**Background**

Small sheet metal shops that make ducts, cladding and cabinets cut standard 1250 x 2500 mm sheets to width all day. They need an electrically driven guillotine shear that one operator can run.

**Goals**
- Cut steel sheet of 0.8 to 2 mm and up to 450 MPa tensile strength over 2,500 mm in one stroke. The sheet must not shift or be marked.
- Make at least 25 strokes a minute in repeat work on narrow strips.
- Set strip widths from 20 to 550 mm by power, across the range within 30 s, repeating within 0.2 mm.
- At any of these widths the rear edge of a 0.8 mm sheet may hang no more than 15 mm below sheet level.
- Carry a 50 kg sheet, with support reaching at least 500 mm in front of the cut.
- Let the blade clearance be set to suit the sheet.

**Constraints**
- Sheet level is 800 mm, to match the shops' roller tables.
- The frame over the cut stays below 1.4 m, so that the operator sees the sheet behind it.
- Floor space is 3.5 m wide and 2.6 m deep, with any guard open.
- The machine is lifted by a 2.5 t hoist.
- Supplies are 400 V three-phase, fused at 16 A, and air at 6 bar.
- It stands in a dry workshop with dust and mill scale. Control enclosures are IP54.
- The rear stop and any moving guard take a hand force of 200 N.
- Safety follows EN 13985. Nobody may reach the blades or the drive, from front or rear, while they can move.
- 150 machines a year.

The designer's answer:

**What a 2 mm cut asks of the drive**

A full-width parallel blade would need an enormous force, so the upper blade is raked. With a shear strength of 0.8 x 450 = 360 MPa, the force is 0.5 x 2² x 360 / tan(rake).

| Rake | Force | Stroke | Peak torque |
|---|---|---|---|
| 1° | 41 kN | 63 mm | 1,300 N m |
| 1.6° | 26 kN | 90 mm | 1,170 N m |
| 2.5° | 16.5 kN | 130 mm | 1,070 N m |

Torque hardly changes. A flat rake loads the frame, and a steep one twists narrow strips. I take 1.6°. The edge rises 72 mm over its 2,570 mm and starts 15 mm above the table, so a 90 mm stroke finishes the cut with 3 mm to spare.

**Two eccentrics on one low shaft**

The load travels from the left end to the right during each cut. Two hydraulic cylinders would need a levelling circuit to keep the beam parallel. Two eccentrics on one shaft do it by geometry.

A flywheel would allow a smaller motor, since a cut takes only 26 kN x 72 mm = 1.9 kJ. It would also need a clutch, and would store energy after a stop. Direct drive peaks at 26 kN x 0.141 m/s = 3.7 kW, so a 4 kW brake motor through a 48:1 reducer suits: 1,440 / 48 = 30 strokes a minute and 1,210 N m. Friction in the loaded eccentric adds about 26 kN x 0.1 x 90 mm = 230 N m, which the motor's short overload covers.

The shaft lies at 300 mm, below and behind the table, and pulls the beam down through two links. Overhead, 130 kg of reducer and motor would stand in the operator's view. The frame now ends at 1,205 mm.

The shaft is 60 mm C45. At the start of a cut one link takes nearly all 26 kN, 39 mm from its bearing. Over the 53 mm left under the keyway that bends the shaft with 69 MPa, and 1,400 N m, friction included, adds 48 MPa of shear. The eccentrics are ductile iron sand castings. Turned from solid, each would start as a 24 kg billet and end near 7 kg, and 300 a year repay a pattern.

**A beam that stays stiff between its ends**

The beam is a 31.75 mm S355 plate with a brace and a folded back welded behind it. They form a closed tube, which resists twist that would open the blades. The weakest place is the notch for the hold-down's ears, where 100 mm of plate remains over the blade at the right-hand end. A 26 kN load there gives about 95 MPa in the plate alone. A million strokes take only 560 hours, so fatigue at the notch's 10 mm corners and at the shaft's keyway must be worked out before release.

Bronze liners run on hardened C45 guides in front and on hardened gibs behind, which take up wear. The front guides are screwed on, so they can be hardened and ground before they meet the frame.

Each edge has two blades of 12 x 49 x 1,285 mm in O1 tool steel. Shorter blades stay straighter in hardening. They are turned once before regrinding.

**Table, clearance and feeding**

The table is a welded box; a solid block of its outline would weigh over 1 t. It sits on ledges with six M16 bolts in 19 mm holes, which leave 1.5 mm of movement each way. M12 push and pull screws set the clearance: 0.1 mm is about 21° of a turn.

The lower blade's middle lies 39 mm behind the ledges. The front bolt at one end therefore holds about 26 x 39 / 225 = 4.5 kN against tipping.

Five long bars reach 615 mm in front of the cut. All 500 N of a sheet on one tip, 205 mm beyond the table, gives 15 MPa.

**Gripping without marking**

Four springs press a full-length hold-down, which the beam lifts at the top of its stroke. This needs no timing valve. At 174 N/mm and 14 mm of compression they give 9.7 kN on 2 mm sheet, 38% of the cutting force. The hold-down lands 11 mm of beam travel before the blade.

A 10 mm rubber facing protects the sheet. Its sole is crowned by 0.4 mm because the springs push only at the ends. The opening under it, 4 mm in the middle and 4.4 mm at the ends, also keeps fingers out.

**A rear stop that falls with the blade**

A stop fixed to the frame would trap a narrow strip against the falling blade. This one hangs on the beam and descends with it. Two Tr24x5 screws, joined by a toothed belt, move it at 280 rpm x 5 mm = 23 mm/s. They are self-locking, so a push doesn't shift the stop. An encoder gives 100 pulses a turn, or 0.05 mm each.

**Thin sheet behind the cut**

Unsupported, 0.8 mm sheet sags about 79 mm at a width of 550 mm and passes under the stop. Eight arms on a tube hold it 6 mm below sheet level. Two 50 mm air cylinders give 170 N m; the widest strip and the arms need about 100 N m.

The arms must be gone before the strip falls. The crank halts at 28° with the sheet gripped, the arms drop, and the stroke goes on. Strips then slide down a chute.

**Closing the rear**

Side-hinged gates would swing 1.38 m behind the bay and take the depth to 3.2 m. A tube fence on two arms swings up over the bay instead, balanced by gas springs. Its interlock, the emergency stops and the pedal go to a safety controller on two channels each. Two contactors in series cut the motor.

**Making 150 a year**

Plate is laser cut, or plasma cut where thick, then welded. Seats for guides, bearings and table are milled after welding, because weld distortion would spoil them. That asks for machining stock on the seats and for guides and bearings that screw on from inside. Bars are sawn stock, and covers are laser cut and folded. Reducer, motor, roller bearings, lead screws, cylinders, gas springs and switchgear are bought.

**Order of assembly**

1. Weld, machine and paint the frame; fit the air valve and the clips that the drive will hide.
2. Build the shaft with reducer, eccentrics, links and bearings, and bring it in from behind.
3. Set the table with its blades on the ledges.
4. Fit guides and beam, pin the links and set the gibs.
5. Fit the hold-down and preload its springs.
6. Add chute, sheet support and rear stop.
7. Add bars, rear panels and guard, then cabinet, wiring and covers.

**Check against the brief**

- **2 mm over 2,500 mm:** met on 2,550 mm, with the motor's short overload: about 1,400 N m with friction, against 1,210 N m rated and 2,660 N m peak. Blunt blades may need 35 kN, or about 1,900 N m.
- **No shift, no marks:** to be tested.
- **25 strokes a minute:** the crank makes 30 in continuous running, but feeding by hand at that pace isn't shown: the hold-down frees a 2 mm sheet for only 32° of a turn, or 0.18 s. The crank needs a timed halt at the top, and a faster turn to make room for it. In single strokes the motor starts and brakes each time, so its heating is to be tested.
- **Widths 20 to 550 mm:** met; 15 to 635 mm between the limit sensors.
- **Range within 30 s:** met; about 24 s with the final creep.
- **Repeat within 0.2 mm:** to be tested.
- **Hang of 15 mm:** to be tested with the arms up; about 9 mm with the sheet gripped, but about 15 mm while it lies loose, at 310 mm width, just before the arms take over. Missed during the cut, when the arms are down and a 550 mm strip hangs about 79 mm. The width is set by then, so the buyer must say before release whether the limit may end once the sheet is gripped.
- **Front support, 50 kg sheet:** met; 615 mm and 15 MPa. A 1,250 mm sheet set for a 20 mm strip has its centre of mass 605 mm in front of the cut, 10 mm inside the bars' tips.
- **Blade clearance:** met, but set by hand with a feeler gauge, which is slow.
- **Sheet level 800 mm:** met.
- **Frame below 1.4 m:** met; 1,205 mm. The view behind it is missed: a steel roof hides the sheet, and clear panes alone wouldn't help. From 1.7 m up and 500 mm in front of the cut, the sight line over the frame meets sheet level only about 800 mm behind the cut, beyond the widest strip. The operator needs a camera behind the frame and a screen in front.
- **Floor space:** met with the guard up, at 3.1 x 2.33 m with the pedal beside the machine. Missed by 30 mm while the guard swings, when it reaches a depth of 2.63 m. The fence must lose 40 mm at its lower edge, which brings this to 2.596 m and leaves 173 mm between the lowered fence and the floor.
- **2.5 t hoist:** specified at 1,900 kg; my estimate as drawn is 2,100 kg. To be weighed.
- **Supplies:** met in steady running; about 10 A, and air at 6 bar. The motor's starting current at each single stroke is to be tested on the 16 A fuses.
- **IP54:** to be tested on the cabinet, missed by the counter box, which has no gasket and holds only 24 V. Its lid, which slips loosely between the walls, must give way to one that clamps a gasket all round, and its folded corners and the cable slot in its floor must be sealed; then it joins the test.
- **Dust and mill scale:** to be tested; felt wipes the beam's ways and the stop's rods, but the lead screws run bare and may need bellows.
- **200 N by hand:** met; the screws hold the stop, its bar sees about 83 MPa at a notch in S235, and the guard's stiles see about 200 MPa in S355.
- **No reach from the front:** met at the feed opening; the cut lies 42 mm behind the front of the hold-down's foot. Missed under the front panel, which ends 160 mm above the floor, so that an arm can reach the links. It needs a deeper skirt.
- **No reach from the rear:** missed. The lowered fence stands about 320 mm behind the side panels and 340 mm behind the roof, and it is open for about 0.8 m below its top rail. These openings need filler panels.
- **EN 13985:** to be tested, after these changes.

One more weak spot stays open: the table sinks by an estimated 0.7 mm under a full cut, so the front panel keeps 2 mm below it. How far this shifts the 0.1 mm blade gap is still to be calculated, and the blade seat must be stiffened if the edges can touch.

Cut edges in seams and behind guards are still square and can cut fitters' hands. All cut parts must be deburred before welding, which adds some work; until then fitters need gloves.

The model that follows has none of the changes named above yet, and its release waits for them all.

design.py (build123d, millimetres) builds the pieces and their assembly, and ends with product, the parts list, where each made piece names the folder of its shop programs. Its other words: bodies: what moves as one, the first standing still; joins: how the copies of a body hold; joints: a tree, each at 0 in the pose drawn; stops: copies that meet at the end of a range; loops: pins that close a linkage; couples: gears, screws, belts and cables; followers: pushed along until they touch; springs: their two ends; order: each copy with the way it comes from, and how far; show: about six seconds of the product at work; carries: the load of its use; yearly: how many are made in a year; spec: the ratings, loads, sizes and flows of such a product; drives: what moves each axis; tools: tool points with their payload; harnesses: wires and cables with their ends, holds and runs, cut to length. Part 1 of 13:

FILE: design.py
"""Electromechanical guillotine shear for steel sheet of 2 x 2550 mm.

x runs along the blades from the middle, y rearward from the cut line, z up from the floor."""
from functools import cache
from math import acos, atan2, ceil, cos, degrees, dist, radians, sin, tan

from build123d import *


# ---------------------------------------------------------------- Sizes
# Cut
CUT, LEVEL = 2550, 800  # length of cut, height of the sheet
RAKE, THROW = 1.6, 45  # the upper blade's slope and the eccentrics' offset
STROKE = 2 * THROW
BLADE_GAP, OPENING = 0.1, 15  # between the edges: across, and upright at top centre
BLADE_L, BLADE_H, BLADE_T, BLADE_BEVEL = 1285, 49, 12, 5  # two to an edge
BLADE_SCREWS, BLADE_PITCH, SHIM_T = 7, 205, 0.46
BLADE_HOLE = 13  # the M10 screws float 1.5 each way: only its ledge locates a blade, also after a regrind
BLADE_SINK_D, BLADE_SINK, BLADE_SPOT_D, BLADE_SPOT = 21, 6.5, 24, 3  # for the screws' heads in a lower blade and behind the beam
BLADE_RISE = BLADE_T * tan(radians(BLADE_BEVEL))
WORK_T, WORK_SHEAR = 2, 360  # the thickest sheet and its shear strength in MPa

# Sheet metal and allowances
SHEET_T, SHEET_R, LONG_BEND_R = 1.52, 2, 4  # covers, and the inner radii of their bends
SKIM = 1  # milled off rolled faces that seat
EDGE_BREAK = 0.4  # ground on the cut edges that a hand meets
SNIPE = 15  # off a rib's corners, to pass a seam
WELD_FIT = 0.3  # play of a tube in a hole that it is welded into
END_PLAY, GUIDE_PLAY, UNIT_PLAY = 0.2, 0.05, 0.1  # along a shaft, at a way, inside a bought unit
SIDE_PLAY = 0.5  # at a sawn length, and between the seats that are milled in the welded frame
FRAME_PLAY = 1.5  # where the frame's width as welded comes in
BUSH_PRESS, FELT_PRESS = 0.05, 0.3  # oversize of a bronze bush and of a wiper
WRAP_T = 1  # wall of a wrapped bush ISO 3547
GREASE_GROOVE_W, RING_GROOVE_W, GREASE_GROOVE_DEPTH, GREASE_HOLE = 3.175, 4.15, 1, 3

# Frame
HALF, SIDE_T = 1385, 25.4 - SKIM  # to a side frame's inner face, and its thickness
FRONT, REAR, TOP = -410, 212, 1205  # a side frame's edges
SLOPE_FOOT, SLOPE_TOP, SIDE_CORNER_R = -161, -87, 4  # its leaning edge over the table
OUTER = HALF + SIDE_T
LEAN = degrees(atan2(SLOPE_TOP - SLOPE_FOOT, TOP - LEVEL))
POST, POST_WALL, SOLE_T = 44.45, 4.76, 19.05
TIE_H, REAR_TIE_Y = 88.9, 115  # box ties low in the frame
TOP_TIE_W, TOP_TIE_T, TOP_TIE_Y = 76.2, 25.4, -42  # takes the hold-down's springs
TOP_TIE_Z = TOP - SHEET_T - TOP_TIE_T
LEDGE_W, LEDGE_T, LEDGE_FRONT, LEDGE_L = 76.2, 38.1, -305, 260  # carries the table
LEDGE_HOLE = 19  # leaves the M16 bolts room to set the blade gap
THRUST_H, THRUST_T = 38.1, 25.4  # bar over each bearing housing
ANCHOR_YS, ANCHOR_HOLE, LEVELLING_YS = (-280, 30), 18, (-335, 188)  # M16 floor anchors and levelling feet
SOLE_UP, FLOOR_PAD_D, FLOOR_PAD_T, LEVELLING_L = 10, 40, 8, 60  # the feet's pads lie under the sole bars and bear with 5 MPa
SOLE_TOP = SOLE_UP + SOLE_T
LUG_Y, LUG_Z = 31, 1170  # lifting lugs over the centre of mass
LUG_R, LUG_T, LUG_HOLE = 30, 19.05, 22

# Covers
PANEL_T, PANEL_Z, PANEL_GAP = 1.9, 160, 2  # the front panel; the table over it sinks by 0.7 under a full cut
PANEL_SCREWS, PANEL_SCREW_X, PANEL_SCREW_ZS = 6, 1370, (175, 385, 595)
POST_BACK = FRONT + PANEL_T + POST
STAYS, STAY_PITCH, STAY_W, STAY_T, STAY_L = 3, 700, 38.1, 12.7, 376  # behind the front panel
RETURN_W, COVER_SKIRT = 20, 30  # folds that stiffen free edges
COVER_Z, COVER_INSET = 1066, 2  # the top cover's lower edge, and its face behind the side frames' edge
COVER_SCREWS, COVER_PITCH, COVER_SCREW_Z = 5, 627, 1140
TAB_DROP, TAB_ROOT, TAB_TIP = 58, 24, 18  # tabs behind these screws
ACCESS_D = 16  # plugged holes through which a grease gun reaches the guides
NAME_W, NAME_H, NAME_T, NAME_R = 118, 64, 0.91, 6  # the name plate
NAME_Y, NAME_Z, RIVET_IN = 49, 1093, 7
CHUTE_ANGLE, CHUTE_END, CHUTE_HALF, CHUTE_FLANGE = 30, 600, 1300, 32
CHUTE_STEEP, CHUTE_KNEES = 55, (210, 400)  # a steeper reach keeps it 25 and more from the dropped support
CHUTE_SIDE_YS, CHUTE_SIDE_ZS = (20, 148, 230, 300), (555, 715, 600)  # its sides step round the beam's cheeks
CHUTE_SLOT_W, CHUTE_SLOT_L = 56, 125  # the support's levers swing through
CHUTE_NOTCH_W, CHUTE_NOTCH_L = 44, 12  # for the support's brackets
CHUTE_SCREWS, CHUTE_SCREW_PITCH, CHUTE_SCREW_UP = 6, 504, 15
CHUTE_RIBS, CHUTE_RIB_PITCH, CHUTE_RIB_Y = 5, 600, 280
CHUTE_RIB_T = 2.66
DEFLECTOR_Z, DEFLECTOR_T, DEFLECTOR_RUN = 691, 2.66, 112  # a roof over the support's tube, 4 under the gauge bar's stroke
DEFLECTOR_HALF, DEFLECTOR_FLANGE, DEFLECTOR_SCREW_UP, DEFLECTOR_NOTCH = 1278, 26, 17, 60
LIGHT_L, LIGHT_Y, LIGHT_PITCH = 1000, -10, 1200  # two lamps shine on the cut line between hold-down and beam
LIGHT_FLOAT = 2  # their feet are slotted so far each way

# Table
TABLE_HALF, TABLE_Z, TABLE_T = HALF - FRAME_PLAY, 637, 15.88  # a welded box: its underside and front wall
PAD_X = 1248  # where the raised pads at its ends begin
BAR_W, BAR_H = 50.8, 28.575
ARM_REACH, BAR_CHAMFER, BAR_SCREW_YS = 615, 1.5, (-137, -287)
LONG_ARM_XS = (-1172, -490, 34, 590, 1156)
SHORT_BAR_XS = (-957, -724, -257, 312, 880)
DECK = LEVEL - BAR_H
BALL_X, BALL_YS, BALL_D = -12, (-103, -238, -373), 25.4  # ball transfer units
STOP_W, STOP_H, STOP_L = 34.925, 15.875, 345
STOP_SCREW_PITCH, STOP_DOWEL_PITCH = 125, 190
SEAT_T, SEAT_BACK, SEAT_Z = 31.75, -1, 556  # the rear wall, which seats the lower blade
APRON_Z, APRON_FLAT, APRON_HALF = 475, 600, 1040  # its deeper middle
DECK_T, FLOOR_T, TABLE_END_T = 12.7, 6.35, 38.1
TABLE_END_X = TABLE_HALF - 15 - TABLE_END_T / 2  # the ends stand in, to leave their seams a land
FLOOR_Z = TABLE_Z + 5  # only the machined ends bear on the ledges
TABLE_RIBS, TABLE_RIB_PITCH, RIB_T = 4, 540, 9.53
HAND_HOLE_L, HAND_HOLE_W, HAND_HOLE_R = 300, 160, 60  # in the floor, for the welder
SLING_HOLE, SLING_DOWN = 40, 45  # in each end, for a lifting bar
SEAT_FRONT, BOX_FRONT = SEAT_BACK - SEAT_T, FRONT + TABLE_T
LIP_W, LIP_T, RAMP_L, RAMP_H = 34.925, 12.7 - SKIM, 22, 8  # a lip before the seat lifts a drooping corner under the hold-down
LIP_FRONT = SEAT_FRONT - LIP_W
BAR_TAIL_L, BAR_TAIL_H = LIP_W + SIDE_PLAY, 12  # the bars' tails pass under the lip and its seam
BOX_D, BOX_H = SEAT_FRONT - BOX_FRONT, DECK + SKIM - DECK_T - TABLE_Z
TABLE_BOLT_PITCH = 95
GAP_LUG_L, GAP_LUG_T, GAP_LUG_Y = 69.85, 19.05, LEDGE_FRONT - 25  # lugs whose screws set the blade gap
PULL_IN, PUSH_IN, GAP_SCREW_DOWN = 61, 27, 21

# Main shaft and its bearings
SHAFT_Y, SHAFT_Z, SHAFT_D, SHAFT_END = 93, 300, 60, HALF - 1.5
KEY_W, KEY_H, KEY_L, KEY_SINK, KEY_RISE = 18, 11, 90, 7, 4.4  # DIN 6885 A
BEARING_BORE, BEARING_D, BEARING_W, RACEWAY_D = 55, 100, 25, 90  # 22211
SHAFT_BODY_D, SHAFT_SEAT_D = SHAFT_D - 0.03, BEARING_BORE + 0.02  # the hubs slide on, the bearings sit on m5
BEARING_X, BEARING_FLOAT, BEARING_ABUT = 1353, 1.21, 90
CIRCLIP_D, CIRCLIP_T, CIRCLIP_GROOVE = 52, 2, 2.15  # DIN 471 for 55
HOUSING_T, HOUSING_W, HOUSING_UNDER, HOUSING_OVER = 38.1, 146.05, 125, 215
HOUSING_SCREW_IN, HOUSING_SCREW_PITCH = 25, 112
BEARING_COVER_D, BEARING_COVER_T, BEARING_COVER_CIRCLE = 140, 6.35, 120
SHAFT_FELT_D, SHAFT_FELT_T = 82, 3
ABUTMENT_D, ABUTMENT_W = 66, 7  # a ring gives each 22211 its shoulder of 64 at least; the felt runs on it
SHOULDER_X = BEARING_X - ABUTMENT_W

# Eccentrics and links
LINK_X, LINK_L, LINK_T = 1311, 355, 31
BIG_END_R, SMALL_END_R, SHANK_W, SHANK_R = 125, 52, 60, 20  # a link's outline
TOOLING_XS = (140, 210, 280)  # holes that hold a link while it is bored
SHEAVE_D, SHEAVE_BUSH_D, SHEAVE_LIP = 180, 196, 3
SHEAVE_PLAY, SHEAVE_PRESS = 0.15, 0.1  # inside and outside the big end's bush
SHEAVE_X, SHEAVE_W = LINK_X - END_PLAY, LINK_T + 2 * END_PLAY
HUB_D, HUB_L, KEY_X = 88, 70, SHEAVE_X - 20
KEEPER_D, KEEPER_T, KEEPER_CIRCLE, KEEPER_STEP = 210, 6.35, 140, 100  # keeps the link on its sheave
WRIST_D, WRIST_PLAY, WRIST_BUSH_D = 40, 0.06, 50
WRIST_FLAT, WRIST_FLAT_W = 18, 12  # for the pin's set screw
WRIST_Z = SHAFT_Z + THROW + LINK_L

# Reducer, motor and stop cam
MOTOR_WATTS, MOTOR_RPM, RATIO, EFFICIENCY = 4000, 1440, 48, 0.95
BRAKE_AMPS = 0.3
REDUCER_HALF, REDUCER_R, REDUCER_OFFSET = 100, 160, 247  # its case, and from output to input
OUTPUT_D, INPUT_D, WHEEL_D, WHEEL_W = 85, 45, 290, 60
TRAIN_D = 2 * REDUCER_OFFSET - WHEEL_D - 1
REDUCER_BOLT_YS, REDUCER_BOLT_PITCH = (30, -270), 210
BRACKET_T, BRACKET_TOP, BRACKET_FOOT, BRACKET_MOUTH = 19.05, 150, 68, 110  # takes the reducer's torque
TORQUE_BUSH_D, TORQUE_BUSH_L, TORQUE_BUSH_PRESS, BRACKET_GAP = 50, 50, 0.1, 5  # four rubber bushes keep the reducer's weight and torque off the shaft
BRACKET_X = -REDUCER_HALF - BRACKET_GAP - BRACKET_T
BRACKET_KNEE, BRACKET_SHOULDER, BRACKET_BACK = -130, -300, 75  # corners of its lower and upper edge, and its rear edge
MOTOR_X, MOTOR_L = 190, 415
STATOR_AT, COWL_AT, COWL_D, ROTOR_D = 70, 270, 222, 98
IEC_FLANGE_D, IEC_FLANGE_T, IEC_CIRCLE, IEC_HOLE = 250, 14, 215, 14.5  # IEC 112 B5
IEC_SPIGOT_D, IEC_SPIGOT_H, MOTOR_SHAFT_D, MOTOR_SHAFT_L = 180, 4, 28, 60  # IEC 112 B5
MOTOR_KEY_W, MOTOR_KEY_H, MOTOR_KEY_L, MOTOR_KEY_SINK = 8, 7, 50, 4  # DIN 6885 A
CAM_X, CAM_T, CAM_HUB_D = -174, 19.05, 92
GRIP_ANGLE = 28  # the crank waits here while the support drops: the beam is 6 down and the hold-down shut
CAM_LOBE_R = 62
CAM_LOBE_W = round(2 * CAM_LOBE_R * sin(radians(GRIP_ANGLE / 2)))
SENSOR_Y, SENSOR_GAP = SHAFT_Y - 95, 3
SENSOR_FOOT, SENSOR_REACH, SENSOR_BRACKET_W = 36, 62, 60
ANGLE_SCREW_IN, SENSOR_SCREW_PITCH, IDLER_SCREW_PITCH = 22, 40, 48  # in the sensor's and the idler's bracket

# Blade beam
BEAM_HALF, BEAM_FRONT, BEAM_T, BEAM_TOP = 1309, 1, 31.75, 1130  # its plate
BEAM_LIP = 8  # the blade stands out under the plate
BEAM_BACK = BEAM_FRONT + BEAM_T
EDGE_Z = LEVEL + OPENING + BLADE_L * sin(radians(RAKE))
BRACE_Z, BRACE_T, BRACE_D = 985, 15.88, 250  # the level plate behind it
BACK_T, BACK_R, BACK_D, BACK_H = 6.35, 12, 170, 119  # closes the beam into a box
BEAM_RIBS, BEAM_RIB_PITCH = 5, 450
CHEEK_T, CHEEK_NECK = 25.4, 130  # end plates that reach down to the wrist pins
BEAM_EYE_Y = 75  # eye bolts over the beam's centre of mass
BLOCK_W, BLOCK_D, BLOCK_UNDER = 73.025, 69.85, 45  # slide blocks
FORK_W, FORK_OVER, FORK_R = 2 * (LINK_X - BEAM_HALF) + LINK_T, SMALL_END_R + 14, 12  # room for a link's small end
LIFT_X, LIFT_W, LIFT_T, LIFT_SCREW_PITCH = 1190, 120, 12.7, 90  # stops that lift the hold-down

# Guides
LINER_T, LINER_W, LINER_L, LINER_Z = 6.35, 30, 380, 930  # bronze, on the slide blocks
LINER_SCREWS, LINER_PITCH = 4, 110
LINER_GROOVE = ((0, 145), (10.5, LINER_PITCH / 2), (-10.5, -LINER_PITCH / 2), (0, -145))
GUIDE_T, GUIDE_W, GUIDE_Z = 31.75, 50.8, 640  # bars on the side frames
GUIDE_SCREW_ZS, GUIDE_DOWEL_ZS = (665, 810, 955, 1100), (740, 1030)  # the rear guides' dowels take the cut's thrust
GIB_T, GIB_L, GIB_SCREW_ZS = 9.525, 490, (705, 885, 1065)  # takes up wear from behind
GUIDE_X = HALF - GUIDE_T / 2
WAY = BLOCK_D / 2 + LINER_T + GUIDE_PLAY
FRONT_SCREW_Y, REAR_GUIDE_Y = SHAFT_Y - WAY - 17, SHAFT_Y + WAY + GIB_T + 1
WIPER_H, WIPER_SCREW_PITCH = BEAM_TOP - LINER_Z - LINER_L / 2, 44

# Hold-down
CLAMP_HALF, CLAMP_LIFT, FACING_T = 1383, 4, 10  # the slot under its rubber facing passes the sheet and no fingertip
CROWN = 0.4  # the sole's ends stand higher by as much as the springs bend them down
WEB_FRONT, WEB_T, WEB_Z = -61, 19.05, 856
WEB_BACK = WEB_FRONT + WEB_T
FOOT_W, FOOT_H, FOOT_Z = 34.925, 57.15, LEVEL + CLAMP_LIFT + FACING_T
FLANGE_FRONT, FLANGE_Z, FLANGE_T = -93, 1044, 12.7
EAR_W, EAR_LAP = LIFT_W + 12, 15  # ears that the beam lifts
GUSSETS, GUSSET_PITCH, GUSSET_H, GUSSET_TOE = 3, 56, 110, 8  # under each ear
CLAMP_EYE_PITCH = 1500  # M12 for eye bolts
SHOE_X, SHOE_SCREW_ZS = 1336, (833, 960)
SHOE_W, SHOE_D, SHOE_H = 30, 63.5, 175  # guide shoes
SHOE_UP, SHOE_STEP = 4, FOOT_H + 10  # they clear the table and the foot's seam
SHOE_SEAT_X, SHOE_SEAT_ZS = SHOE_X - SHOE_W / 2 - 5, (FOOT_Z + SHOE_STEP - 4, FOOT_Z + SHOE_H + 4)  # their seats on web and foot are milled in one set-up
GROOVE_Y, GROOVE_W, GROOVE_DEPTH, ROOT_R = 12, 12, 10, 0.762  # in the front guides
TONGUE_PLAY = 0.2  # a side: the two grooves lie a frame's width apart
TONGUE_Y, TONGUE_W, TONGUE_CHAMFER = GROOVE_Y - WEB_BACK + SKIM, GROOVE_W - 2 * TONGUE_PLAY, 1
TONGUE_TIP = HALF - GUIDE_T + GROOVE_DEPTH - SIDE_PLAY - SHOE_X
STRIP_Y, STRIP_T, STRIP_H, STRIP_SCREWS, STRIP_PITCH = -81, 12.7, 19.05, 6, 540  # the finger strip
SPRING_XS, SPRING_FITTED, SPRING_FREE = (1290, 1351), 94, 110
SPRING_D, SPRING_WIRE, SPRING_COILS = 56, 10, 6
SPRING_SINK, CAP_T, CAP_SPIGOT, CAP_SINK = 3, 7, 10, 3  # the springs' seats
SPRING_Z = FLANGE_Z + FLANGE_T - SPRING_SINK

# Back gauge
GAUGE, GAUGE_MIN, GAUGE_TRAVEL = 400, 10, 630  # as set, least, range
GAUGE_RPM, GAUGE_RATIO = 1400, 5
GAUGE_X, GAUGE_ARM_Y, GAUGE_ARM_W, GAUGE_ARM_H = 750, 63, 63.5, 38.1  # two arms under the beam's brace
ARM_SCREW_PITCH, ARM_SCREW_YS, END_SCREW_PITCH = 32, (50, 190), 28
CARRIAGE_L, CARRIAGE_W, CARRIAGE_LEG, CARRIAGE_Z = 90, 114.3, 60, 814
NUT_D, NUT_CIRCLE, NUT_RECESS = 38, 48, 18  # flange nut and its seat
NUT_NIPPLE_DOWN, NUT_NIPPLE_AT = 8, 44  # it passes under the limit sensors
GAUGE_ARM_L = GAUGE_TRAVEL + CARRIAGE_L
GAUGE_END = GAUGE_ARM_Y + GAUGE_ARM_L
CARRIAGE_Y = GAUGE_ARM_Y + GAUGE - GAUGE_MIN
NUT_Y = CARRIAGE_Y + CARRIAGE_L - NUT_RECESS
SCREW_Z, SCREW_D, LEAD = 915, 24, 5  # Tr24x5
JOURNAL_D, TAIL_D = 17, 14  # its machined ends
SMALL_KEY, SMALL_KEY_L, SMALL_KEY_SINK, SMALL_KEY_RISE = 5, 25, 3, 2.3  # DIN 6885 A
ROD_BESIDE, ROD_D, ROD_SINK = 55, 28.575, 10  # a guide rod lies to the right of each screw
ROD_BUSH_D, ROD_WIPER_T = 36, 5
HEAD_T, HEAD_W, HEAD_Z = 19.05, 114.3, 883  # the plate at an arm's front end stays 9 over the raked edge
TAIL_T, TAIL_LEFT, TAIL_RIGHT = 31.75, 44.45, 76.2  # the plate at its rear end, from the screw
PLATE_Z, PLATE_TOP = 835, BRACE_Z - 5
SMALL_BEARING_D, SMALL_BEARING_W, SMALL_BEARING_ABUT = 40, 12, 34  # 6203
RETAINER_D, RETAINER_T, RETAINER_CIRCLE = 68, 3.42, 52  # takes the sheet's knock
TAIL_SHOULDER = TAIL_T - 2 * SMALL_BEARING_W
PULLEY_TEETH, PULLEY_D, PULLEY_L, BELT_W, BELT_T = 24, 59.75, 34, 20, 2.6  # HTD 8M
PULLEY_Y = GAUGE_END + TAIL_T
IDLER_D, IDLER_L, IDLER_IN, IDLER_UP = 40, 32, 130, 9.5
IDLER_PLATE_T, IDLER_PLATE_W, IDLER_FOOT, IDLER_SLOT = 4.76, 66, 31, 35  # its bracket, slotted for the belt's take-up
LIMIT_Z, LIMIT_T, LIMIT_EARLY = 930, 6.35, 5  # the sensors trip so far before a plate; the inverter stops the carriage in 2
LIMIT_EYE, LIMIT_L, LIMIT_H, LIMIT_SCREW_YS = 15, 80, 48, (28, 68)  # their plates
SPACER_D, SPACER_L, SPACER_ZS, SPACER_PITCH = 15.875, 48, (52, -68), 66
MOTOR_PLATE_W, MOTOR_PLATE_T = 90, 6.35
WORM_CIRCLE, WORM_SPIGOT = 65, 55  # worm box 030
ENCODER_D, ENCODER_SPAN, ENCODER_GLAND, TETHER_CIRCLE, TETHER_T = 50, (12, 46), 42, 63, 0.5  # it rides on the screw's tail
WORM_Y = PULLEY_Y + SPACER_L + MOTOR_PLATE_T
BELT_CASE_GAP = 3  # beside the plates that close the belt's case
FENCE_L, FENCE_D, FENCE_H, FENCE_T = CUT - 10, 101.6, 31.75, 7.94  # the angle that the sheet meets
FENCE_SCREW_PITCH, FENCE_SCREW_YS = 38, (13, 35)
NOTCH_W, NOTCH_TOP = 20, LEVEL + 5 - CARRIAGE_Z  # over the raised arms it leaves the beam 11 to close the hold-down

# Sheet support
SUPPORT_Y, SUPPORT_Z, SUPPORT_DROP = 56, 606, 64  # its axis and its swing
SUPPORT_HALF, SUPPORT_D, SUPPORT_WALL = 1190, 60.325, 3.9  # its tube
SUPPORT_ARMS, SUPPORT_PITCH, SUPPORT_ARM_T, SUPPORT_RING_D = 8, 335, 7.94, 84  # the first arm is 100 from the side stop
SUPPORT_RAMP, SUPPORT_BELLY, SUPPORT_REACH = 270, 290, 500  # along an arm
SUPPORT_TOP, BELLY_H, TIP_H = LEVEL - 6 - SUPPORT_Z, 48, 22
TRUNNION_D, TRUNNION_BUSH_D, TRUNNION_PLUG, TRUNNION_COLLAR = 30, 38, 30, 10
PILLOW_T, PILLOW_W, PILLOW_TOP = 38.1, 54, 31  # brackets on the blade seat
PILLOW_BASE, PILLOW_FOOT, PILLOW_SCREW_PITCH = 95.25, 20, 72
AIR_X, AIR_BORE, AIR_STROKE, AIR_SHUT = 1120, 50, 100, 342  # two cylinders ISO 15552
BARREL_W, BARREL_END = 65, 133 + AIR_STROKE
TUBE_W, PISTON_AT, REED_W, REED_SINK = 60, 80, 5, 3  # the barrel between its caps, and its sensor slots
CLEVIS_PIN_D, CLEVIS_W, LUG_BUSH_L = 12, 60, 15
EYE_R, EYE_T, EYE_NECK, EYE_ROOT = 14, 31.6, 45, (-45, 40)  # the lug in each clevis, 0.4 under its gap
EYE_PLATE_T, EYE_SHOULDER = 38.1, 20  # its plate, and how far over the pin its cheeks are milled
FORK_PIN_D, ROD_FORK_W, LEVER_BUSH_L = 16, 32, 15
LEVER_ROOT_W, LEVER_EYE_D = 40, 32
LEVER_L = AIR_STROKE / 2 / sin(radians(SUPPORT_DROP / 2))
FORK_Y, AIR_Z = SUPPORT_Y - AIR_STROKE / 2, SUPPORT_Z - LEVER_L * cos(radians(SUPPORT_DROP / 2))
CLEVIS_Y = FORK_Y - AIR_SHUT

# Air circuit
AIR_BAR = 6
AIR_UNIT_Y, AIR_UNIT_Z, AIR_UNIT_W, AIR_UNIT_OUT = 115, 600, 42, 32  # filter regulator
VALVE_Y, VALVE_Z, VALVE_H, VALVE_T = -265, 183, 35, 22
VALVE_SCREW_PITCH, AIR_UNIT_SCREW_PITCH = 62, 70
PORT_PITCH, VENT_PITCH, CYLINDER_PORTS = 22, 40, (42, BARREL_END - 15)
G8, G4 = 9.73, 13.16  # G1/8 and G1/4
PIPE_PITCH = {G8: 0.907, G4: 1.337}
HOSE_D, FITTING_THREAD, ELBOW_RISE, ELBOW_REACH = 8, 8, 16, 22
HOSE_CLIP_XS, HOSE_CLIP_Y, TWIN_PITCH = range(-1080, 781, 310), POST_BACK - 15, 20

# Rear panels and guard
WING_T = 4.76
WING_FRONT, WING_REAR, WING_TOP = 172, 1170, 1198  # a rear panel's edges
WING_HOLE, WING_HOLE_Y, WING_HOLE_Z = 7, 545, 580  # a hole in the left panel
WING_SCREWS, WING_SCREW_PITCH = 5, 240
WING_FOOT_T, WING_FOOT_L, WING_FOOT_OVER, WING_FOOT_SPAN = 6.35, 70, 15, (-25, 38.5)
RAIL_SCREW_YS, RAIL_Z = (377, 774), 1185
RAIL_L, RAIL_H, RAIL_T = 840, 22.225, 12.7  # along a panel's top edge; it carries the roof
RAIL_Y = REAR + 3 + RAIL_L / 2
ROOF_PANS, ROOF_SKIRT, ROOF_SKIRT_HALF, ROOF_SCREW_PITCH = 2, 40, 1330, 360  # its skirts end short of the guard's arms
PIVOT_Y, PIVOT_Z, PIVOT_D, PIVOT_COLLAR_D = 977, 1023, 16, 50.8
SLEEVE_D, SLEEVE_L, PIVOT_BUSH_L = 25.4, 44, 20
SWING_L, SWING_ANGLE, SWING_HEEL = 780, 54.4, 30  # the guard's arms
SWING_W, SWING_H, SWING_WALL = 31.75, 38.1, 1.9
GUARD_X, GUARD_TILT, GUARD_L, GUARD_LIP = 1379, 14, 1235, 120  # its frame
TUBE, TUBE_WALL, GUARD_RAILS, GUARD_PITCH = 22.225, 1.5, 4, 125
GUARD_PAD_AT, GUARD_PAD_L, GUARD_PAD_T, GUARD_BOLTS = 939, 170, 6.35, 132  # where the frame is bolted to the arms
GUARD_SWING = 90 + GUARD_TILT
GUARD_STOP_D, GUARD_STOP_R = 44.45, 120  # bosses that end its swing
CORE_W, CORE_H, CORE_SPAN = 15.875, 18.8, (-240, 90)  # a bar inside each outer stile, from the pad's middle
STRUT_R, STRUT_BACK, STRUT_DROP = 150, 160, 480  # a gas spring's eyes, from the pivot: 30 N m keep the guard up, and as much down
STRUT_POST_D, STRUT_BOSS_D, STRUT_EYE_T = 38.1, 15.875, 12
INTERLOCK_R, INTERLOCK_GAP = 180, 3
INTERLOCK_L, INTERLOCK_W, INTERLOCK_T = 36, 26, 13
INTERLOCK_SEAT, INTERLOCK_PITCH = 7.5, 22

# Cabinet
CABINET_Y, CABINET_Z = -163, 525
CABINET_W, CABINET_H, CABINET_D = 400, 450, 150
CABINET_FRONT, CABINET_BACK = CABINET_Y - CABINET_W / 2, CABINET_Y + CABINET_W / 2
CABINET_TOP, CABINET_FLOOR = CABINET_Z + CABINET_H / 2, CABINET_Z - CABINET_H / 2
DOOR_D, DOOR_GAP = 19, 6
DOOR_X = -OUTER - CABINET_D - DOOR_GAP - DOOR_D
RIM_W, GASKET_T = 17, 6
OPENING_W, OPENING_H = CABINET_W - 2 * RIM_W, CABINET_H - 2 * RIM_W
LOCK_Y, LOCK_H, FLAP_T, FLAP_PIN = -323, 5, 2.5, 20  # the door's lock and its dust flap
HINGE_X, HINGE_Y, HINGE_PITCH = -OUTER - CABINET_D + 1, CABINET_BACK + 7, 300
KNUCKLE_L, HINGE_PIN_D, HINGE_PIN_SINK = 30, 6.9, 20  # the headed pins are driven in, so the door can't be lifted off
PLATE_W, PLATE_H, PLATE_T = 340, 370, 2.66  # the mounting plate
PLATE_UP, PLATE_STAND, PLATE_SCREW_IN = 10, 10, 15
PLATE_X = -OUTER - SHEET_T - PLATE_STAND - PLATE_T
DIN_L, DIN_U, DIN_VS = 240, -25, (143, -12, -146)
DUCT_L, DUCT_W, DUCT_H = 180, 25, 60  # they end short of the inverter, which needs air
DUCT_U, DUCT_VS, SLOT_W, SLOT_PITCH = 10, (65.5, -89.5), 10, 20
MAINS_ENTRY, PEDAL_ENTRY = (-1508, -335), (-1472, -290)  # glands in its floor
ENTRY_U, ENTRY_V, ENTRY_PITCH, ENTRY_W = 7, -200, 48, 44  # glands in its back
GLAND_L, LUG_SEAT, EARTH_PITCH = 28, 6, 280

# Controls
DEVICE_HOLE = 22.5  # IEC 60947-5-1
CONTROL_X, SELECTOR_PITCH, SELECTOR_ZS, ISOLATOR_Z = -1483, 60, (668, 610), 421
STOP_BUTTON_X, STOP_BUTTON_Y, LEGEND_D, LEGEND_T = -1494, -318, 60, 0.8
CONSOLE_W, CONSOLE_H = 150, 200  # the counter's box
CONSOLE_X, CONSOLE_FRONT, CONSOLE_Z = -OUTER - CONSOLE_W / 2, CABINET_BACK - CONSOLE_W, CABINET_TOP + CONSOLE_H / 2
COUNTER_Z, BUTTON_Z, BUTTON_PITCH, LID_SCREW_PITCH = 895, 802, 79, 180
CONSOLE_SCREW_PITCH, LID_FLANGE, LID_PLAY = 140, 18, 0.3
RISER_Y, RISER_PITCH, RISER_W = 10, 44, 34  # two glands shut it off from the cabinet
KEYS_X, KEYS_Y, KEYS_TURN = -1502, -232, -115
PEDAL_X, PEDAL_Y, PEDAL_TURN = -1616, 84, -37
TREADLE_Y, TREADLE_Z = 112, 46  # its pivot

# Cables and their clips
MAINS_D, PEDAL_D = 13, 9
MOTOR_D, GAUGE_D, SIGNAL_D, REED_CABLE_D = 9, 7, 5, 3
TRUNK_D, BEAM_LOOM_D, CONSOLE_LOOM_D = 16, 13, 8  # the bundles to the rear, on the beam and to the counter
HOSE_HOLE, MOTOR_CABLE_HOLE = 14, 20  # for grommets
CLIP_W, CLIP_T, CLIP_EAR = 12, 1.5, 8
TIE_CLIP_XS, MOTOR_CLIP_Z, SIGNAL_CLIP_Z = range(-1200, -239, 240), 215, 195  # on the front tie
TRUNK_CLIP_ZS, RISE_CLIP_ZS = (200, 425, 650), (840, 1030)  # on the left rear edge, clear of the gib's screws
BRACE_CLIP_PITCH, ARM_CLIP_YS = 260, (420, 660)  # on the beam
LAMP_CLIP_XS, WING_TIE_YS, WING_TIE_Z = (0, -1210), (350, 640, 930), 780
REAR_STOP_Y, REAR_STOP_W, REAR_STOP_H = 790, 68, 53  # a second emergency stop inside the offcut bay
REAR_STOP_SEAT, REAR_STOP_PITCH, REAR_STOP_GLAND, REAR_STOP_ENTRY = 7.5, 48, 54, 16  # its screws and its glands

# Threads and heads by nominal size
PITCH = {3: 0.5, 4: 0.7, 5: 0.8, 6: 1, 8: 1.25, 10: 1.5, 12: 1.75, 16: 2, 20: 2.5}
CLEARANCE = {3: 3.4, 4: 4.5, 5: 5.5, 6: 6.6, 8: 9, 10: 11, 12: 13.5, 16: 17.5}
COUNTERBORE = {4: 8, 6: 11, 8: 15, 10: 18, 12: 20}
CAP_HEAD = {4: 7, 5: 8.5, 6: 10, 8: 13, 10: 16, 12: 18, 16: 24}
BUTTON_HEAD = {3: 5.7, 4: 7.6, 5: 9.5, 6: 10.5, 8: 14, 10: 17.5}
SOCKET = {3: 2.5, 4: 3, 5: 4, 6: 5, 8: 6, 10: 8, 12: 10, 16: 14}
SMALL_SOCKET = {3: 2, 4: 2.5, 5: 3, 6: 4, 8: 5, 10: 6}
HEXAGON = {6: (10, 4, 5.2), 8: (13, 5.3, 6.8), 10: (16, 6.4, 8.4), 12: (18, 7.5, 10.8), 16: (24, 10, 14.8), 20: (30, 12.5, 18)}  # flats, head, nut
WASHER = {6: (6.4, 12, 1.6), 10: (10.5, 20, 2), 12: (13, 24, 2.5), 16: (17, 30, 3)}
CLINCH = {3: (4.2, 6.3, 1.5), 4: (5.4, 7.9, 2)}  # hole, body, height
RIVET_NUT = {4: (6, 8, 9), 8: (11, 14, 16)}  # hole, bulge, length as set
E_CLIP = {9: (18.5, 1.1), 12: (23, 1.3)}

# ---------------------------------------------------------------- Places
UP, DOWN, BACK, FORE, RIGHT, LEFT = (0, 0, 1), (0, 0, -1), (0, 1, 0), (0, -1, 0), (1, 0, 0), (-1, 0, 0)
SIDES = (1, -1)  # right, then left
AT, STANDARD = {}, {}  # each piece's places in the machine; each fastener's standard


def facing(x, y, z, out=UP, across=None):
    """A place whose own z axis points along out."""
    across = across or (RIGHT if out[0] == 0 else (0, out[0], 0))
    return Plane((x, y, z), x_dir=across, z_dir=out).location


def row(count, pitch):
    return [(k - (count - 1) / 2) * pitch for k in range(count)]


def fasteners(name, standard, places):
    """Set screws, and the screws on shaft, beam, hold-down and guard that have no lock nut, go in with medium thread locker."""
    STANDARD[name], AT[name] = standard, places


def handed(name, x, y, z):
    AT[f"{name} right"], AT[f"{name} left"] = [Pos(x, y, z)], [Pos(-x, y, z)]


def cover_y(z):
    """The top cover's sloping face at a height."""
    return SLOPE_TOP + COVER_INSET - (TOP - z) * tan(radians(LEAN))


def chute_z(y):
    """The height of the chute's underside."""
    steep = min(max(y, CHUTE_KNEES[0]), CHUTE_KNEES[1]) - CHUTE_KNEES[0]
    return SEAT_Z - (y - SEAT_BACK - steep) * tan(radians(CHUTE_ANGLE)) - steep * tan(radians(CHUTE_STEEP))


# Frame
handed("Side frame", HALF, 0, 0)
AT["Front post"] = [Pos(s * (HALF - POST / 2), POST_BACK - POST / 2, 0) * Rot(0, 0, 90 - 90 * s) for s in SIDES]
AT["Sole bar"] = [Pos(s * (HALF - POST / 2), POST_BACK, SOLE_UP) for s in SIDES]
AT["Table ledge"] = [Pos(s * HALF, LEDGE_FRONT + LEDGE_L / 2, TABLE_Z) * Rot(0, 0, 90 - 90 * s) for s in SIDES]
AT["Thrust bar"] = [facing(s * HALF, SHAFT_Y, SHAFT_Z + HOUSING_OVER, (-s, 0, 0)) for s in SIDES]
AT["Front tie"] = [Pos(0, POST_BACK - POST / 2, PANEL_Z + TIE_H / 2)]
AT["Panel stay"] = [Pos(x, FRONT + PANEL_T, PANEL_Z + TIE_H) for x in row(STAYS, STAY_PITCH)]
AT["Rear tie"] = [Pos(0, REAR_TIE_Y, SOLE_TOP + POST / 2)]
AT["Top tie"] = [Pos(0, TOP_TIE_Y, TOP_TIE_Z)]
AT["Cover tab"] = [Pos(x, cover_y(TOP_TIE_Z) + SHEET_T / cos(radians(LEAN)), TOP_TIE_Z) for x in row(COVER_SCREWS, COVER_PITCH)]
AT["Reducer bracket"] = [Pos(BRACKET_X, SHAFT_Y, SHAFT_Z)]
AT["Lifting lug"] = [Pos(s * HALF, LUG_Y, LUG_Z) * Rot(0, 0, 90 - 90 * s) for s in SIDES]
AT["Levelling foot"] = [Pos(s * (HALF - POST / 2), y, FLOOR_PAD_T) for s in SIDES for y in LEVELLING_YS]
fasteners("Levelling lock nut", "ISO4032 M16", [p * Pos(0, 0, SOLE_TOP - FLOOR_PAD_T) for p in AT["Levelling foot"]])

# Covers
AT["Front panel"] = [facing(0, FRONT + PANEL_T, PANEL_Z, FORE)]
AT["Top cover"] = [Pos(0, cover_y(TOP), TOP)]
handed("Chute", 0, SEAT_BACK, SEAT_Z)
AT["Chute rib"] = [Pos(x, CHUTE_RIB_Y, 0) for x in row(CHUTE_RIBS, CHUTE_RIB_PITCH)]
AT["Chute side"] = [Pos(s * (CHUTE_HALF + CHUTE_RIB_T / 2), 0, 0) for s in SIDES]
AT["Deflector"] = [Pos(0, SEAT_BACK, DEFLECTOR_Z)]
AT["Name plate"] = [facing(-OUTER, NAME_Y, NAME_Z, LEFT)]
AT["Name plate rivet"] = [AT["Name plate"][0] * Pos(u, v, NAME_T) for u in row(2, NAME_W - 2 * RIVET_IN) for v in row(2, NAME_H - 2 * RIVET_IN)]
AT["Work light"] = [Pos(x, LIGHT_Y, TOP_TIE_Z) for x in row(2, LIGHT_PITCH)]
fasteners("Panel screw", "ISO7380 M8x20", [facing(x, FRONT, PANEL_SCREW_ZS[0], FORE) for x in row(PANEL_SCREWS, 2 * PANEL_SCREW_X / (PANEL_SCREWS - 1))]
          + [facing(s * PANEL_SCREW_X, FRONT, z, FORE) for s in SIDES for z in PANEL_SCREW_ZS[1:]])
AT["Panel rivet nut"] = [p * Pos(0, 0, -PANEL_T) for p in AT["Panel screw"]]
fasteners("Cover screw", "ISO7380 M10x16", [Pos(x, cover_y(COVER_SCREW_Z), COVER_SCREW_Z) * Rot(90 - LEAN, 0, 0) for x in row(COVER_SCREWS, COVER_PITCH)])
fasteners("Cover top screw", "ISO7380 M8x12", [Pos(s * GUIDE_X, REAR_GUIDE_Y + GUIDE_W / 2, TOP) for s in SIDES])
fasteners("Chute screw", "ISO7380 M8x12", [facing(x, SEAT_BACK + SHEET_T, SEAT_Z + CHUTE_SCREW_UP, BACK) for x in row(CHUTE_SCREWS, CHUTE_SCREW_PITCH)])
fasteners("Deflector screw", "ISO7380 M6x10", [AT["Deflector"][0] * facing(x, DEFLECTOR_T, DEFLECTOR_SCREW_UP, BACK)
                                               for x in row(CHUTE_SCREWS, CHUTE_SCREW_PITCH)])
fasteners("Light screw", "ISO7380 M4x8", [p * facing(u, 0, -2, DOWN) for p in AT["Work light"] for u in row(2, LIGHT_L + 20)])

# Table
AT["Blade seat"] = [Pos(0, SEAT_BACK, LEVEL)]
AT["Feed lip"] = [Pos(0, LIP_FRONT, LEVEL)]
AT["Table front"] = [facing(0, BOX_FRONT, TABLE_Z, FORE)]
AT["Table top"] = [Pos(0, BOX_FRONT, TABLE_Z + BOX_H)]
AT["Table floor"] = [Pos(0, BOX_FRONT, FLOOR_Z)]
AT["Table end"] = [Pos(s * TABLE_END_X, BOX_FRONT, TABLE_Z) for s in SIDES]
AT["Table rib"] = [Pos(x, BOX_FRONT, FLOOR_Z + FLOOR_T) for x in row(TABLE_RIBS, TABLE_RIB_PITCH)]
AT["End pad"], AT["Stop pad"] = ([Pos(s * (TABLE_HALF + PAD_X) / 2, BOX_FRONT, DECK + SKIM)] for s in SIDES)
AT["Gap lug"] = [Pos(s * (HALF - LEDGE_W), GAP_LUG_Y + GAP_LUG_T / 2, TABLE_Z) * Rot(0, 0, 90 - 90 * s) for s in SIDES]
AT["Cylinder lug"] = [Pos(s * AIR_X, CLEVIS_Y, AIR_Z) for s in SIDES]
AT["Long arm"] = [Pos(x, SEAT_FRONT, DECK) for x in LONG_ARM_XS]
AT["Short bar"] = [Pos(x, SEAT_FRONT, DECK) for x in SHORT_BAR_XS]
AT["Side stop"] = [Pos(-(CUT + STOP_W) / 2, FRONT, LEVEL)]
AT["Ball support"] = [Pos(BALL_X, y, DECK) for y in BALL_YS]
AT["Support ball"] = [Pos(BALL_X, y, LEVEL - BALL_D / 2) for y in BALL_YS]
AT["Lower blade"] = [Pos(x, 0, LEVEL) for x in row(2, BLADE_L)]
AT["Blade shim"] = [Pos(x, -BLADE_T, LEVEL - BLADE_H - SHIM_T) for x in row(2, BLADE_L)]
fasteners("Table washer", "ISO7089 M16", [facing(p.position.X, LEDGE_FRONT + LEDGE_L / 2 + v, TABLE_Z - LEDGE_T, DOWN)
                                          for p in AT["Table end"] for v in row(3, TABLE_BOLT_PITCH)])
fasteners("Table bolt", "ISO4762 M16x65", [p * Pos(0, 0, WASHER[16][2]) for p in AT["Table washer"]])
fasteners("Gap pull screw", "ISO4017 M12x40", [facing(s * (HALF - PULL_IN), GAP_LUG_Y, TABLE_Z - GAP_SCREW_DOWN, FORE) for s in SIDES])
fasteners("Gap lock nut", "ISO4032 M12", [facing(s * (HALF - PUSH_IN), GAP_LUG_Y, TABLE_Z - GAP_SCREW_DOWN, FORE) for s in SIDES])
fasteners("Gap push screw", "ISO4017 M12x40", [p * Pos(0, 0, 40 - LEDGE_FRONT + GAP_LUG_Y) for p in AT["Gap lock nut"]])
fasteners("Bar screw", "ISO4762 M10x30", [Pos(x, y, LEVEL - 11) for x in LONG_ARM_XS + SHORT_BAR_XS for y in BAR_SCREW_YS])
fasteners("Side stop screw", "ISO4762 M8x20", [AT["Side stop"][0] * Pos(0, STOP_L / 2 + v, STOP_H - 8.5) for v in row(3, STOP_SCREW_PITCH)])
fasteners("Side stop dowel", "ISO2338 6x24", [AT["Side stop"][0] * Pos(0, STOP_L / 2 + v, -10) for v in row(2, STOP_DOWEL_PITCH)])
fasteners("Lower blade screw", "ISO7380 M10x20", [p * facing(u, -BLADE_SINK, -BLADE_H / 2, BACK)
                                                  for p in AT["Lower blade"] for u in row(BLADE_SCREWS, BLADE_PITCH)])


# Drive: on the shaft a piece's own z points outward and its x toward the throw
def on_shaft(x, side=1, z=SHAFT_Z):
    return facing(side * x, SHAFT_Y, z, (side, 0, 0), UP)


AT["Main shaft"] = AT["Reducer hub"] = [on_shaft(0)]
AT["Reducer case"] = [Pos(0, SHAFT_Y, SHAFT_Z)]
AT["Reducer input"] = [facing(0, SHAFT_Y - REDUCER_OFFSET, SHAFT_Z, RIGHT, UP)]
AT["Brake motor case"] = AT["Brake motor shaft"] = [AT["Reducer input"][0] * Pos(0, 0, MOTOR_X)]
AT["Input key"] = [AT["Brake motor shaft"][0] * Pos(MOTOR_SHAFT_D / 2 - MOTOR_KEY_SINK, 0, -MOTOR_SHAFT_L / 2)]
AT["Reducer key"] = [on_shaft(0) * Pos(SHAFT_D / 2 - KEY_SINK, 0, 0)]
AT["Eccentric key"] = [on_shaft(KEY_X, s) * Pos(SHAFT_D / 2 - KEY_SINK, 0, 0) for s in SIDES]
AT["Eccentric"] = AT["Keeper ring"] = [on_shaft(SHEAVE_X, s) for s in SIDES]
AT["Link"] = AT["Sheave bush"] = [on_shaft(x, z=SHAFT_Z + THROW) for x in (LINK_X, -LINK_X - LINK_T)]
AT["Wrist bush"] = [p * Pos(LINK_L, 0, 0) for p in AT["Link"]]
AT["Link nipple"] = [p * facing(u, -r, LINK_T / 2, FORE) for p in AT["Link"] for u, r in ((0, BIG_END_R), (LINK_L, SMALL_END_R))]
AT["Wrist pin"] = [on_shaft(BEAM_HALF - CHEEK_T, s, WRIST_Z) * Rot(0, 0, -90 * s) for s in SIDES]
AT["Main bearing inner"] = AT["Main bearing outer"] = [on_shaft(BEARING_X, s) for s in SIDES]
AT["Abutment ring"] = [on_shaft(SHOULDER_X, s) for s in SIDES]
AT["Bearing cover"] = [on_shaft(BEARING_X - BEARING_COVER_T, s) for s in SIDES]
AT["Bearing housing"] = [on_shaft(HALF - HOUSING_T, s) for s in SIDES]
AT["Locating ring"] = [on_shaft(x, -1) for x in (BEARING_X + BEARING_W, BEARING_X - BEARING_FLOAT)]  # the left bearing locates, the right one floats
AT["Shaft felt"] = [on_shaft(BEARING_X - BEARING_FLOAT - SHAFT_FELT_T, s) for s in SIDES]
AT["Shaft circlip"] = [on_shaft(BEARING_X + BEARING_W, s) for s in SIDES]
AT["Bearing nipple"] = [facing(s * (BEARING_X + BEARING_W / 2), SHAFT_Y + HOUSING_W / 2, SHAFT_Z, BACK) for s in SIDES]
AT["Stop cam"] = [facing(CAM_X, SHAFT_Y, SHAFT_Z, RIGHT, FORE)]
AT["Sensor bracket"] = [Pos(BRACKET_X, SENSOR_Y, SHAFT_Z)]
AT["Top sensor"] = [facing(CAM_X + CAM_T / 2, SHAFT_Y - CAM_LOBE_R - SENSOR_GAP, SHAFT_Z, FORE)]
AT["Sensor nut"] = [facing(CAM_X + CAM_T / 2, y, SHAFT_Z, out) for y, out in ((SENSOR_Y, BACK), (SENSOR_Y - PLATE_T, FORE))]
fasteners("Keeper screw", "ISO4762 M8x20", [p * Pos(THROW, 0, 0) * Rot(0, 0, a) * facing(KEEPER_CIRCLE / 2, 0, -KEEPER_T, DOWN)
                                            for p in AT["Eccentric"] for a in row(3, KEEPER_STEP)])
fasteners("Eccentric set screw", "ISO4026 M10x10", [p * facing(SHAFT_D / 2 - KEY_SINK + KEY_H + 10, 0, -HUB_L / 2, RIGHT) for p in AT["Eccentric"]])
fasteners("Cam set screw", "ISO4026 M8x16", [AT["Stop cam"][0] * facing(-CAM_HUB_D / 2, 0, CAM_T / 2, LEFT)])
fasteners("Housing screw", "ISO4762 M12x35", [p * facing(u, v, HOUSING_T - 22, DOWN) for p in AT["Bearing housing"]
                                              for u in (HOUSING_SCREW_IN - HOUSING_UNDER, HOUSING_OVER - HOUSING_SCREW_IN)
                                              for v in row(2, HOUSING_SCREW_PITCH)])
fasteners("Bearing cover screw", "ISO10642 M6x16", [p * Rot(0, 0, a) * facing(BEARING_COVER_CIRCLE / 2, 0, 0.3, DOWN)
                                                    for p in AT["Bearing cover"] for a in range(45, 360, 90)])
fasteners("Bearing plug", "ISO4026 M6x6", [p * facing(0, 0, -HOUSING_W, DOWN) for p in AT["Bearing nipple"]])
AT["Torque bush"] = [AT["Reducer case"][0] * facing(-REDUCER_HALF, u, v, LEFT) for u in REDUCER_BOLT_YS for v in row(2, REDUCER_BOLT_PITCH)]
fasteners("Reducer washer", "ISO7089 M16", [p * Pos(0, 0, TORQUE_BUSH_L) for p in AT["Torque bush"]])
fasteners("Reducer bolt", "ISO4017 M16x80", [p * Pos(0, 0, WASHER[16][2]) for p in AT["Reducer washer"]])
fasteners("Flange washer", "ISO7089 M12", [AT["Brake motor case"][0] * Rot(0, 0, a) * Pos(IEC_CIRCLE / 2, 0, IEC_FLANGE_T) for a in range(45, 360, 90)])
fasteners("Flange bolt", "ISO4017 M12x35", [p * Pos(0, 0, WASHER[12][2]) for p in AT["Flange washer"]])
fasteners("Sensor bracket screw", "ISO4762 M6x12", [AT["Sensor bracket"][0] * facing(-PLATE_T, -ANGLE_SCREW_IN, v, LEFT) for v in row(2, SENSOR_SCREW_PITCH)])
fasteners("Wrist set screw", "ISO4026 M10x25", [p * facing(WRIST_FLAT + 25, 0, CHEEK_T / 2, RIGHT) for p in AT["Wrist pin"]])

# Blade beam
RAKED = Pos(0, BLADE_GAP, EDGE_Z) * Rot(0, -RAKE, 0)
AT["Beam plate"] = [Pos(0, BEAM_FRONT, EDGE_Z)]
AT["Beam brace"] = [Pos(0, BEAM_BACK, BRACE_Z)]
AT["Beam rib"] = [Pos(x, BEAM_BACK, BRACE_Z + BRACE_T) for x in row(BEAM_RIBS, BEAM_RIB_PITCH)]
AT["Beam back"] = [Pos(0, BEAM_BACK, BRACE_Z + BRACE_T)]
AT["Beam cheek"] = [Pos(s * (BEAM_HALF - CHEEK_T / 2), SHAFT_Y, WRIST_Z) for s in SIDES]
AT["Slide block"] = [Pos(s * BEAM_HALF, SHAFT_Y, WRIST_Z) * Rot(0, 0, 90 - 90 * s) for s in SIDES]
AT["Guide liner"] = [facing(s * (HALF - SIDE_PLAY - LINER_W / 2), SHAFT_Y + k * BLOCK_D / 2, LINER_Z, (0, k, 0)) for s in SIDES for k in SIDES]
AT["Upper blade"] = [RAKED * Pos(x, 0, 0) for x in row(2, BLADE_L)]
AT["Lifting stop"] = [Pos(s * LIFT_X, BEAM_FRONT + BEAM_T / 2, FLANGE_Z - LIFT_T) for s in SIDES]

handed("Front guide", HALF, SHAFT_Y - WAY, GUIDE_Z)
AT["Rear guide"] = [Pos(s * GUIDE_X, REAR_GUIDE_Y + GUIDE_W / 2, GUIDE_Z) * Rot(0, 0, 90 - 90 * s) for s in SIDES]
AT["Gib"] = [facing(s * GUIDE_X, SHAFT_Y + WAY, GIB_SCREW_ZS[1], BACK) for s in SIDES]
AT["Slide nipple"] = AT["Wiper plate"] = [Pos(p.position.X, SHAFT_Y, BEAM_TOP) for p in AT["Guide liner"][::2]]
AT["Way wiper"] = [Pos(p.position.X, p.position.Y, BEAM_TOP - WIPER_H) * Rot(0, 0, 180 * k) for k, p in enumerate(AT["Guide liner"])]
fasteners("Wiper screw", "ISO4762 M5x10", [p * Pos(0, v, PANEL_T) for p in AT["Wiper plate"] for v in row(2, WIPER_SCREW_PITCH)])
fasteners("Upper blade washer", "ISO7089 M10", [p * facing(u, BEAM_BACK - BLADE_SPOT - BLADE_GAP, BLADE_H / 2, BACK)
                                                for p in AT["Upper blade"] for u in row(BLADE_SCREWS, BLADE_PITCH)])
fasteners("Upper blade screw", "ISO4762 M10x30", [p * Pos(0, 0, WASHER[10][2]) for p in AT["Upper blade washer"]])
fasteners("Liner screw", "ISO10642 M6x16", [p * Pos(0, v, LINER_T - 0.6) for p in AT["Guide liner"] for v in row(LINER_SCREWS, LINER_PITCH)])
fasteners("Lifting stop screw", "ISO4762 M6x16", [p * Pos(u, 0, LIFT_T - 7) for p in AT["Lifting stop"] for u in row(2, LIFT_SCREW_PITCH)])
fasteners("Guide screw", "ISO4762 M12x30", [facing(s * (HALF - 17), y, z, (-s, 0, 0))
                                            for s in SIDES for y in (FRONT_SCREW_Y, REAR_GUIDE_Y + GUIDE_W / 2) for z in GUIDE_SCREW_ZS])
fasteners("Guide dowel", "ISO2338 10x40", [facing(s * (HALF + 13), y, z, (-s, 0, 0))
                                           for y in (FRONT_SCREW_Y, REAR_GUIDE_Y + GUIDE_W / 2) for z in GUIDE_DOWEL_ZS for s in SIDES])
fasteners("Gib screw", "ISO4026 M12x70", [facing(s * GUIDE_X, SHAFT_Y + WAY + GIB_T - 4 + 70, z, BACK) for s in SIDES for z in GIB_SCREW_ZS])
fasteners("Gib lock nut", "ISO4032 M12", [facing(s * GUIDE_X, REAR_GUIDE_Y + GUIDE_W, z, BACK) for s in SIDES for z in GIB_SCREW_ZS])

# Hold-down
AT["Clamp web"] = [facing(0, WEB_BACK, WEB_Z, FORE)]
AT["Clamp flange"] = [Pos(0, FLANGE_FRONT, FLANGE_Z)]
AT["Clamp foot"] = [Pos(0, WEB_BACK, FOOT_Z)]
AT["Clamp gusset"] = [Pos(s * LIFT_X + u, WEB_BACK, FLANGE_Z) for s in SIDES for u in row(GUSSETS, GUSSET_PITCH)]
AT["Clamp facing"] = [Pos(0, WEB_BACK, FOOT_Z - FACING_T)]
AT["Finger strip"] = [Pos(0, STRIP_Y, FLANGE_Z + FLANGE_T)]
handed("Clamp shoe", SHOE_X, WEB_BACK - SKIM, FOOT_Z)
AT["Shoe nipple"] = [Pos(s * SHOE_X, GROOVE_Y, FOOT_Z + SHOE_H) for s in SIDES]
AT["Cover plug"] = [Pos(p.position.X, p.position.Y, TOP) for p in AT["Slide nipple"] + AT["Shoe nipple"]]
AT["Clamp spring"] = [Pos(s * x, TOP_TIE_Y, SPRING_Z) for s in SIDES for x in SPRING_XS]
AT["Spring cap"] = [p * Pos(0, 0, SPRING_FITTED) for p in AT["Clamp spring"]]
fasteners("Preload screw", "ISO4026 M20x50", [p * Pos(0, 0, CAP_T - CAP_SINK + 50) for p in AT["Spring cap"]])
fasteners("Preload lock nut", "ISO4035 M20", [facing(p.position.X, TOP_TIE_Y, TOP_TIE_Z, DOWN) for p in AT["Spring cap"]])
fasteners("Finger strip screw", "ISO4762 M6x25", [AT["Finger strip"][0] * Pos(x, 0, STRIP_H) for x in row(STRIP_SCREWS, STRIP_PITCH)])
fasteners("Lower shoe screw", "ISO7380 M10x50", [facing(s * SHOE_X, WEB_BACK, SHOE_SCREW_ZS[0], FORE) for s in SIDES])
fasteners("Upper shoe screw", "ISO7380 M10x35", [facing(s * SHOE_X, WEB_FRONT, SHOE_SCREW_ZS[1], FORE) for s in SIDES])


# Back gauge: along a screw a piece's own z points rearward and its x up
def on_screws(y, z=SCREW_Z):
    return [facing(s * GAUGE_X, y, z, BACK, UP) for s in SIDES]


ON_ROD = Pos(0, ROD_BESIDE)
AT["Gauge arm"] = [Pos(s * GAUGE_X, GAUGE_ARM_Y, BRACE_Z) for s in SIDES]
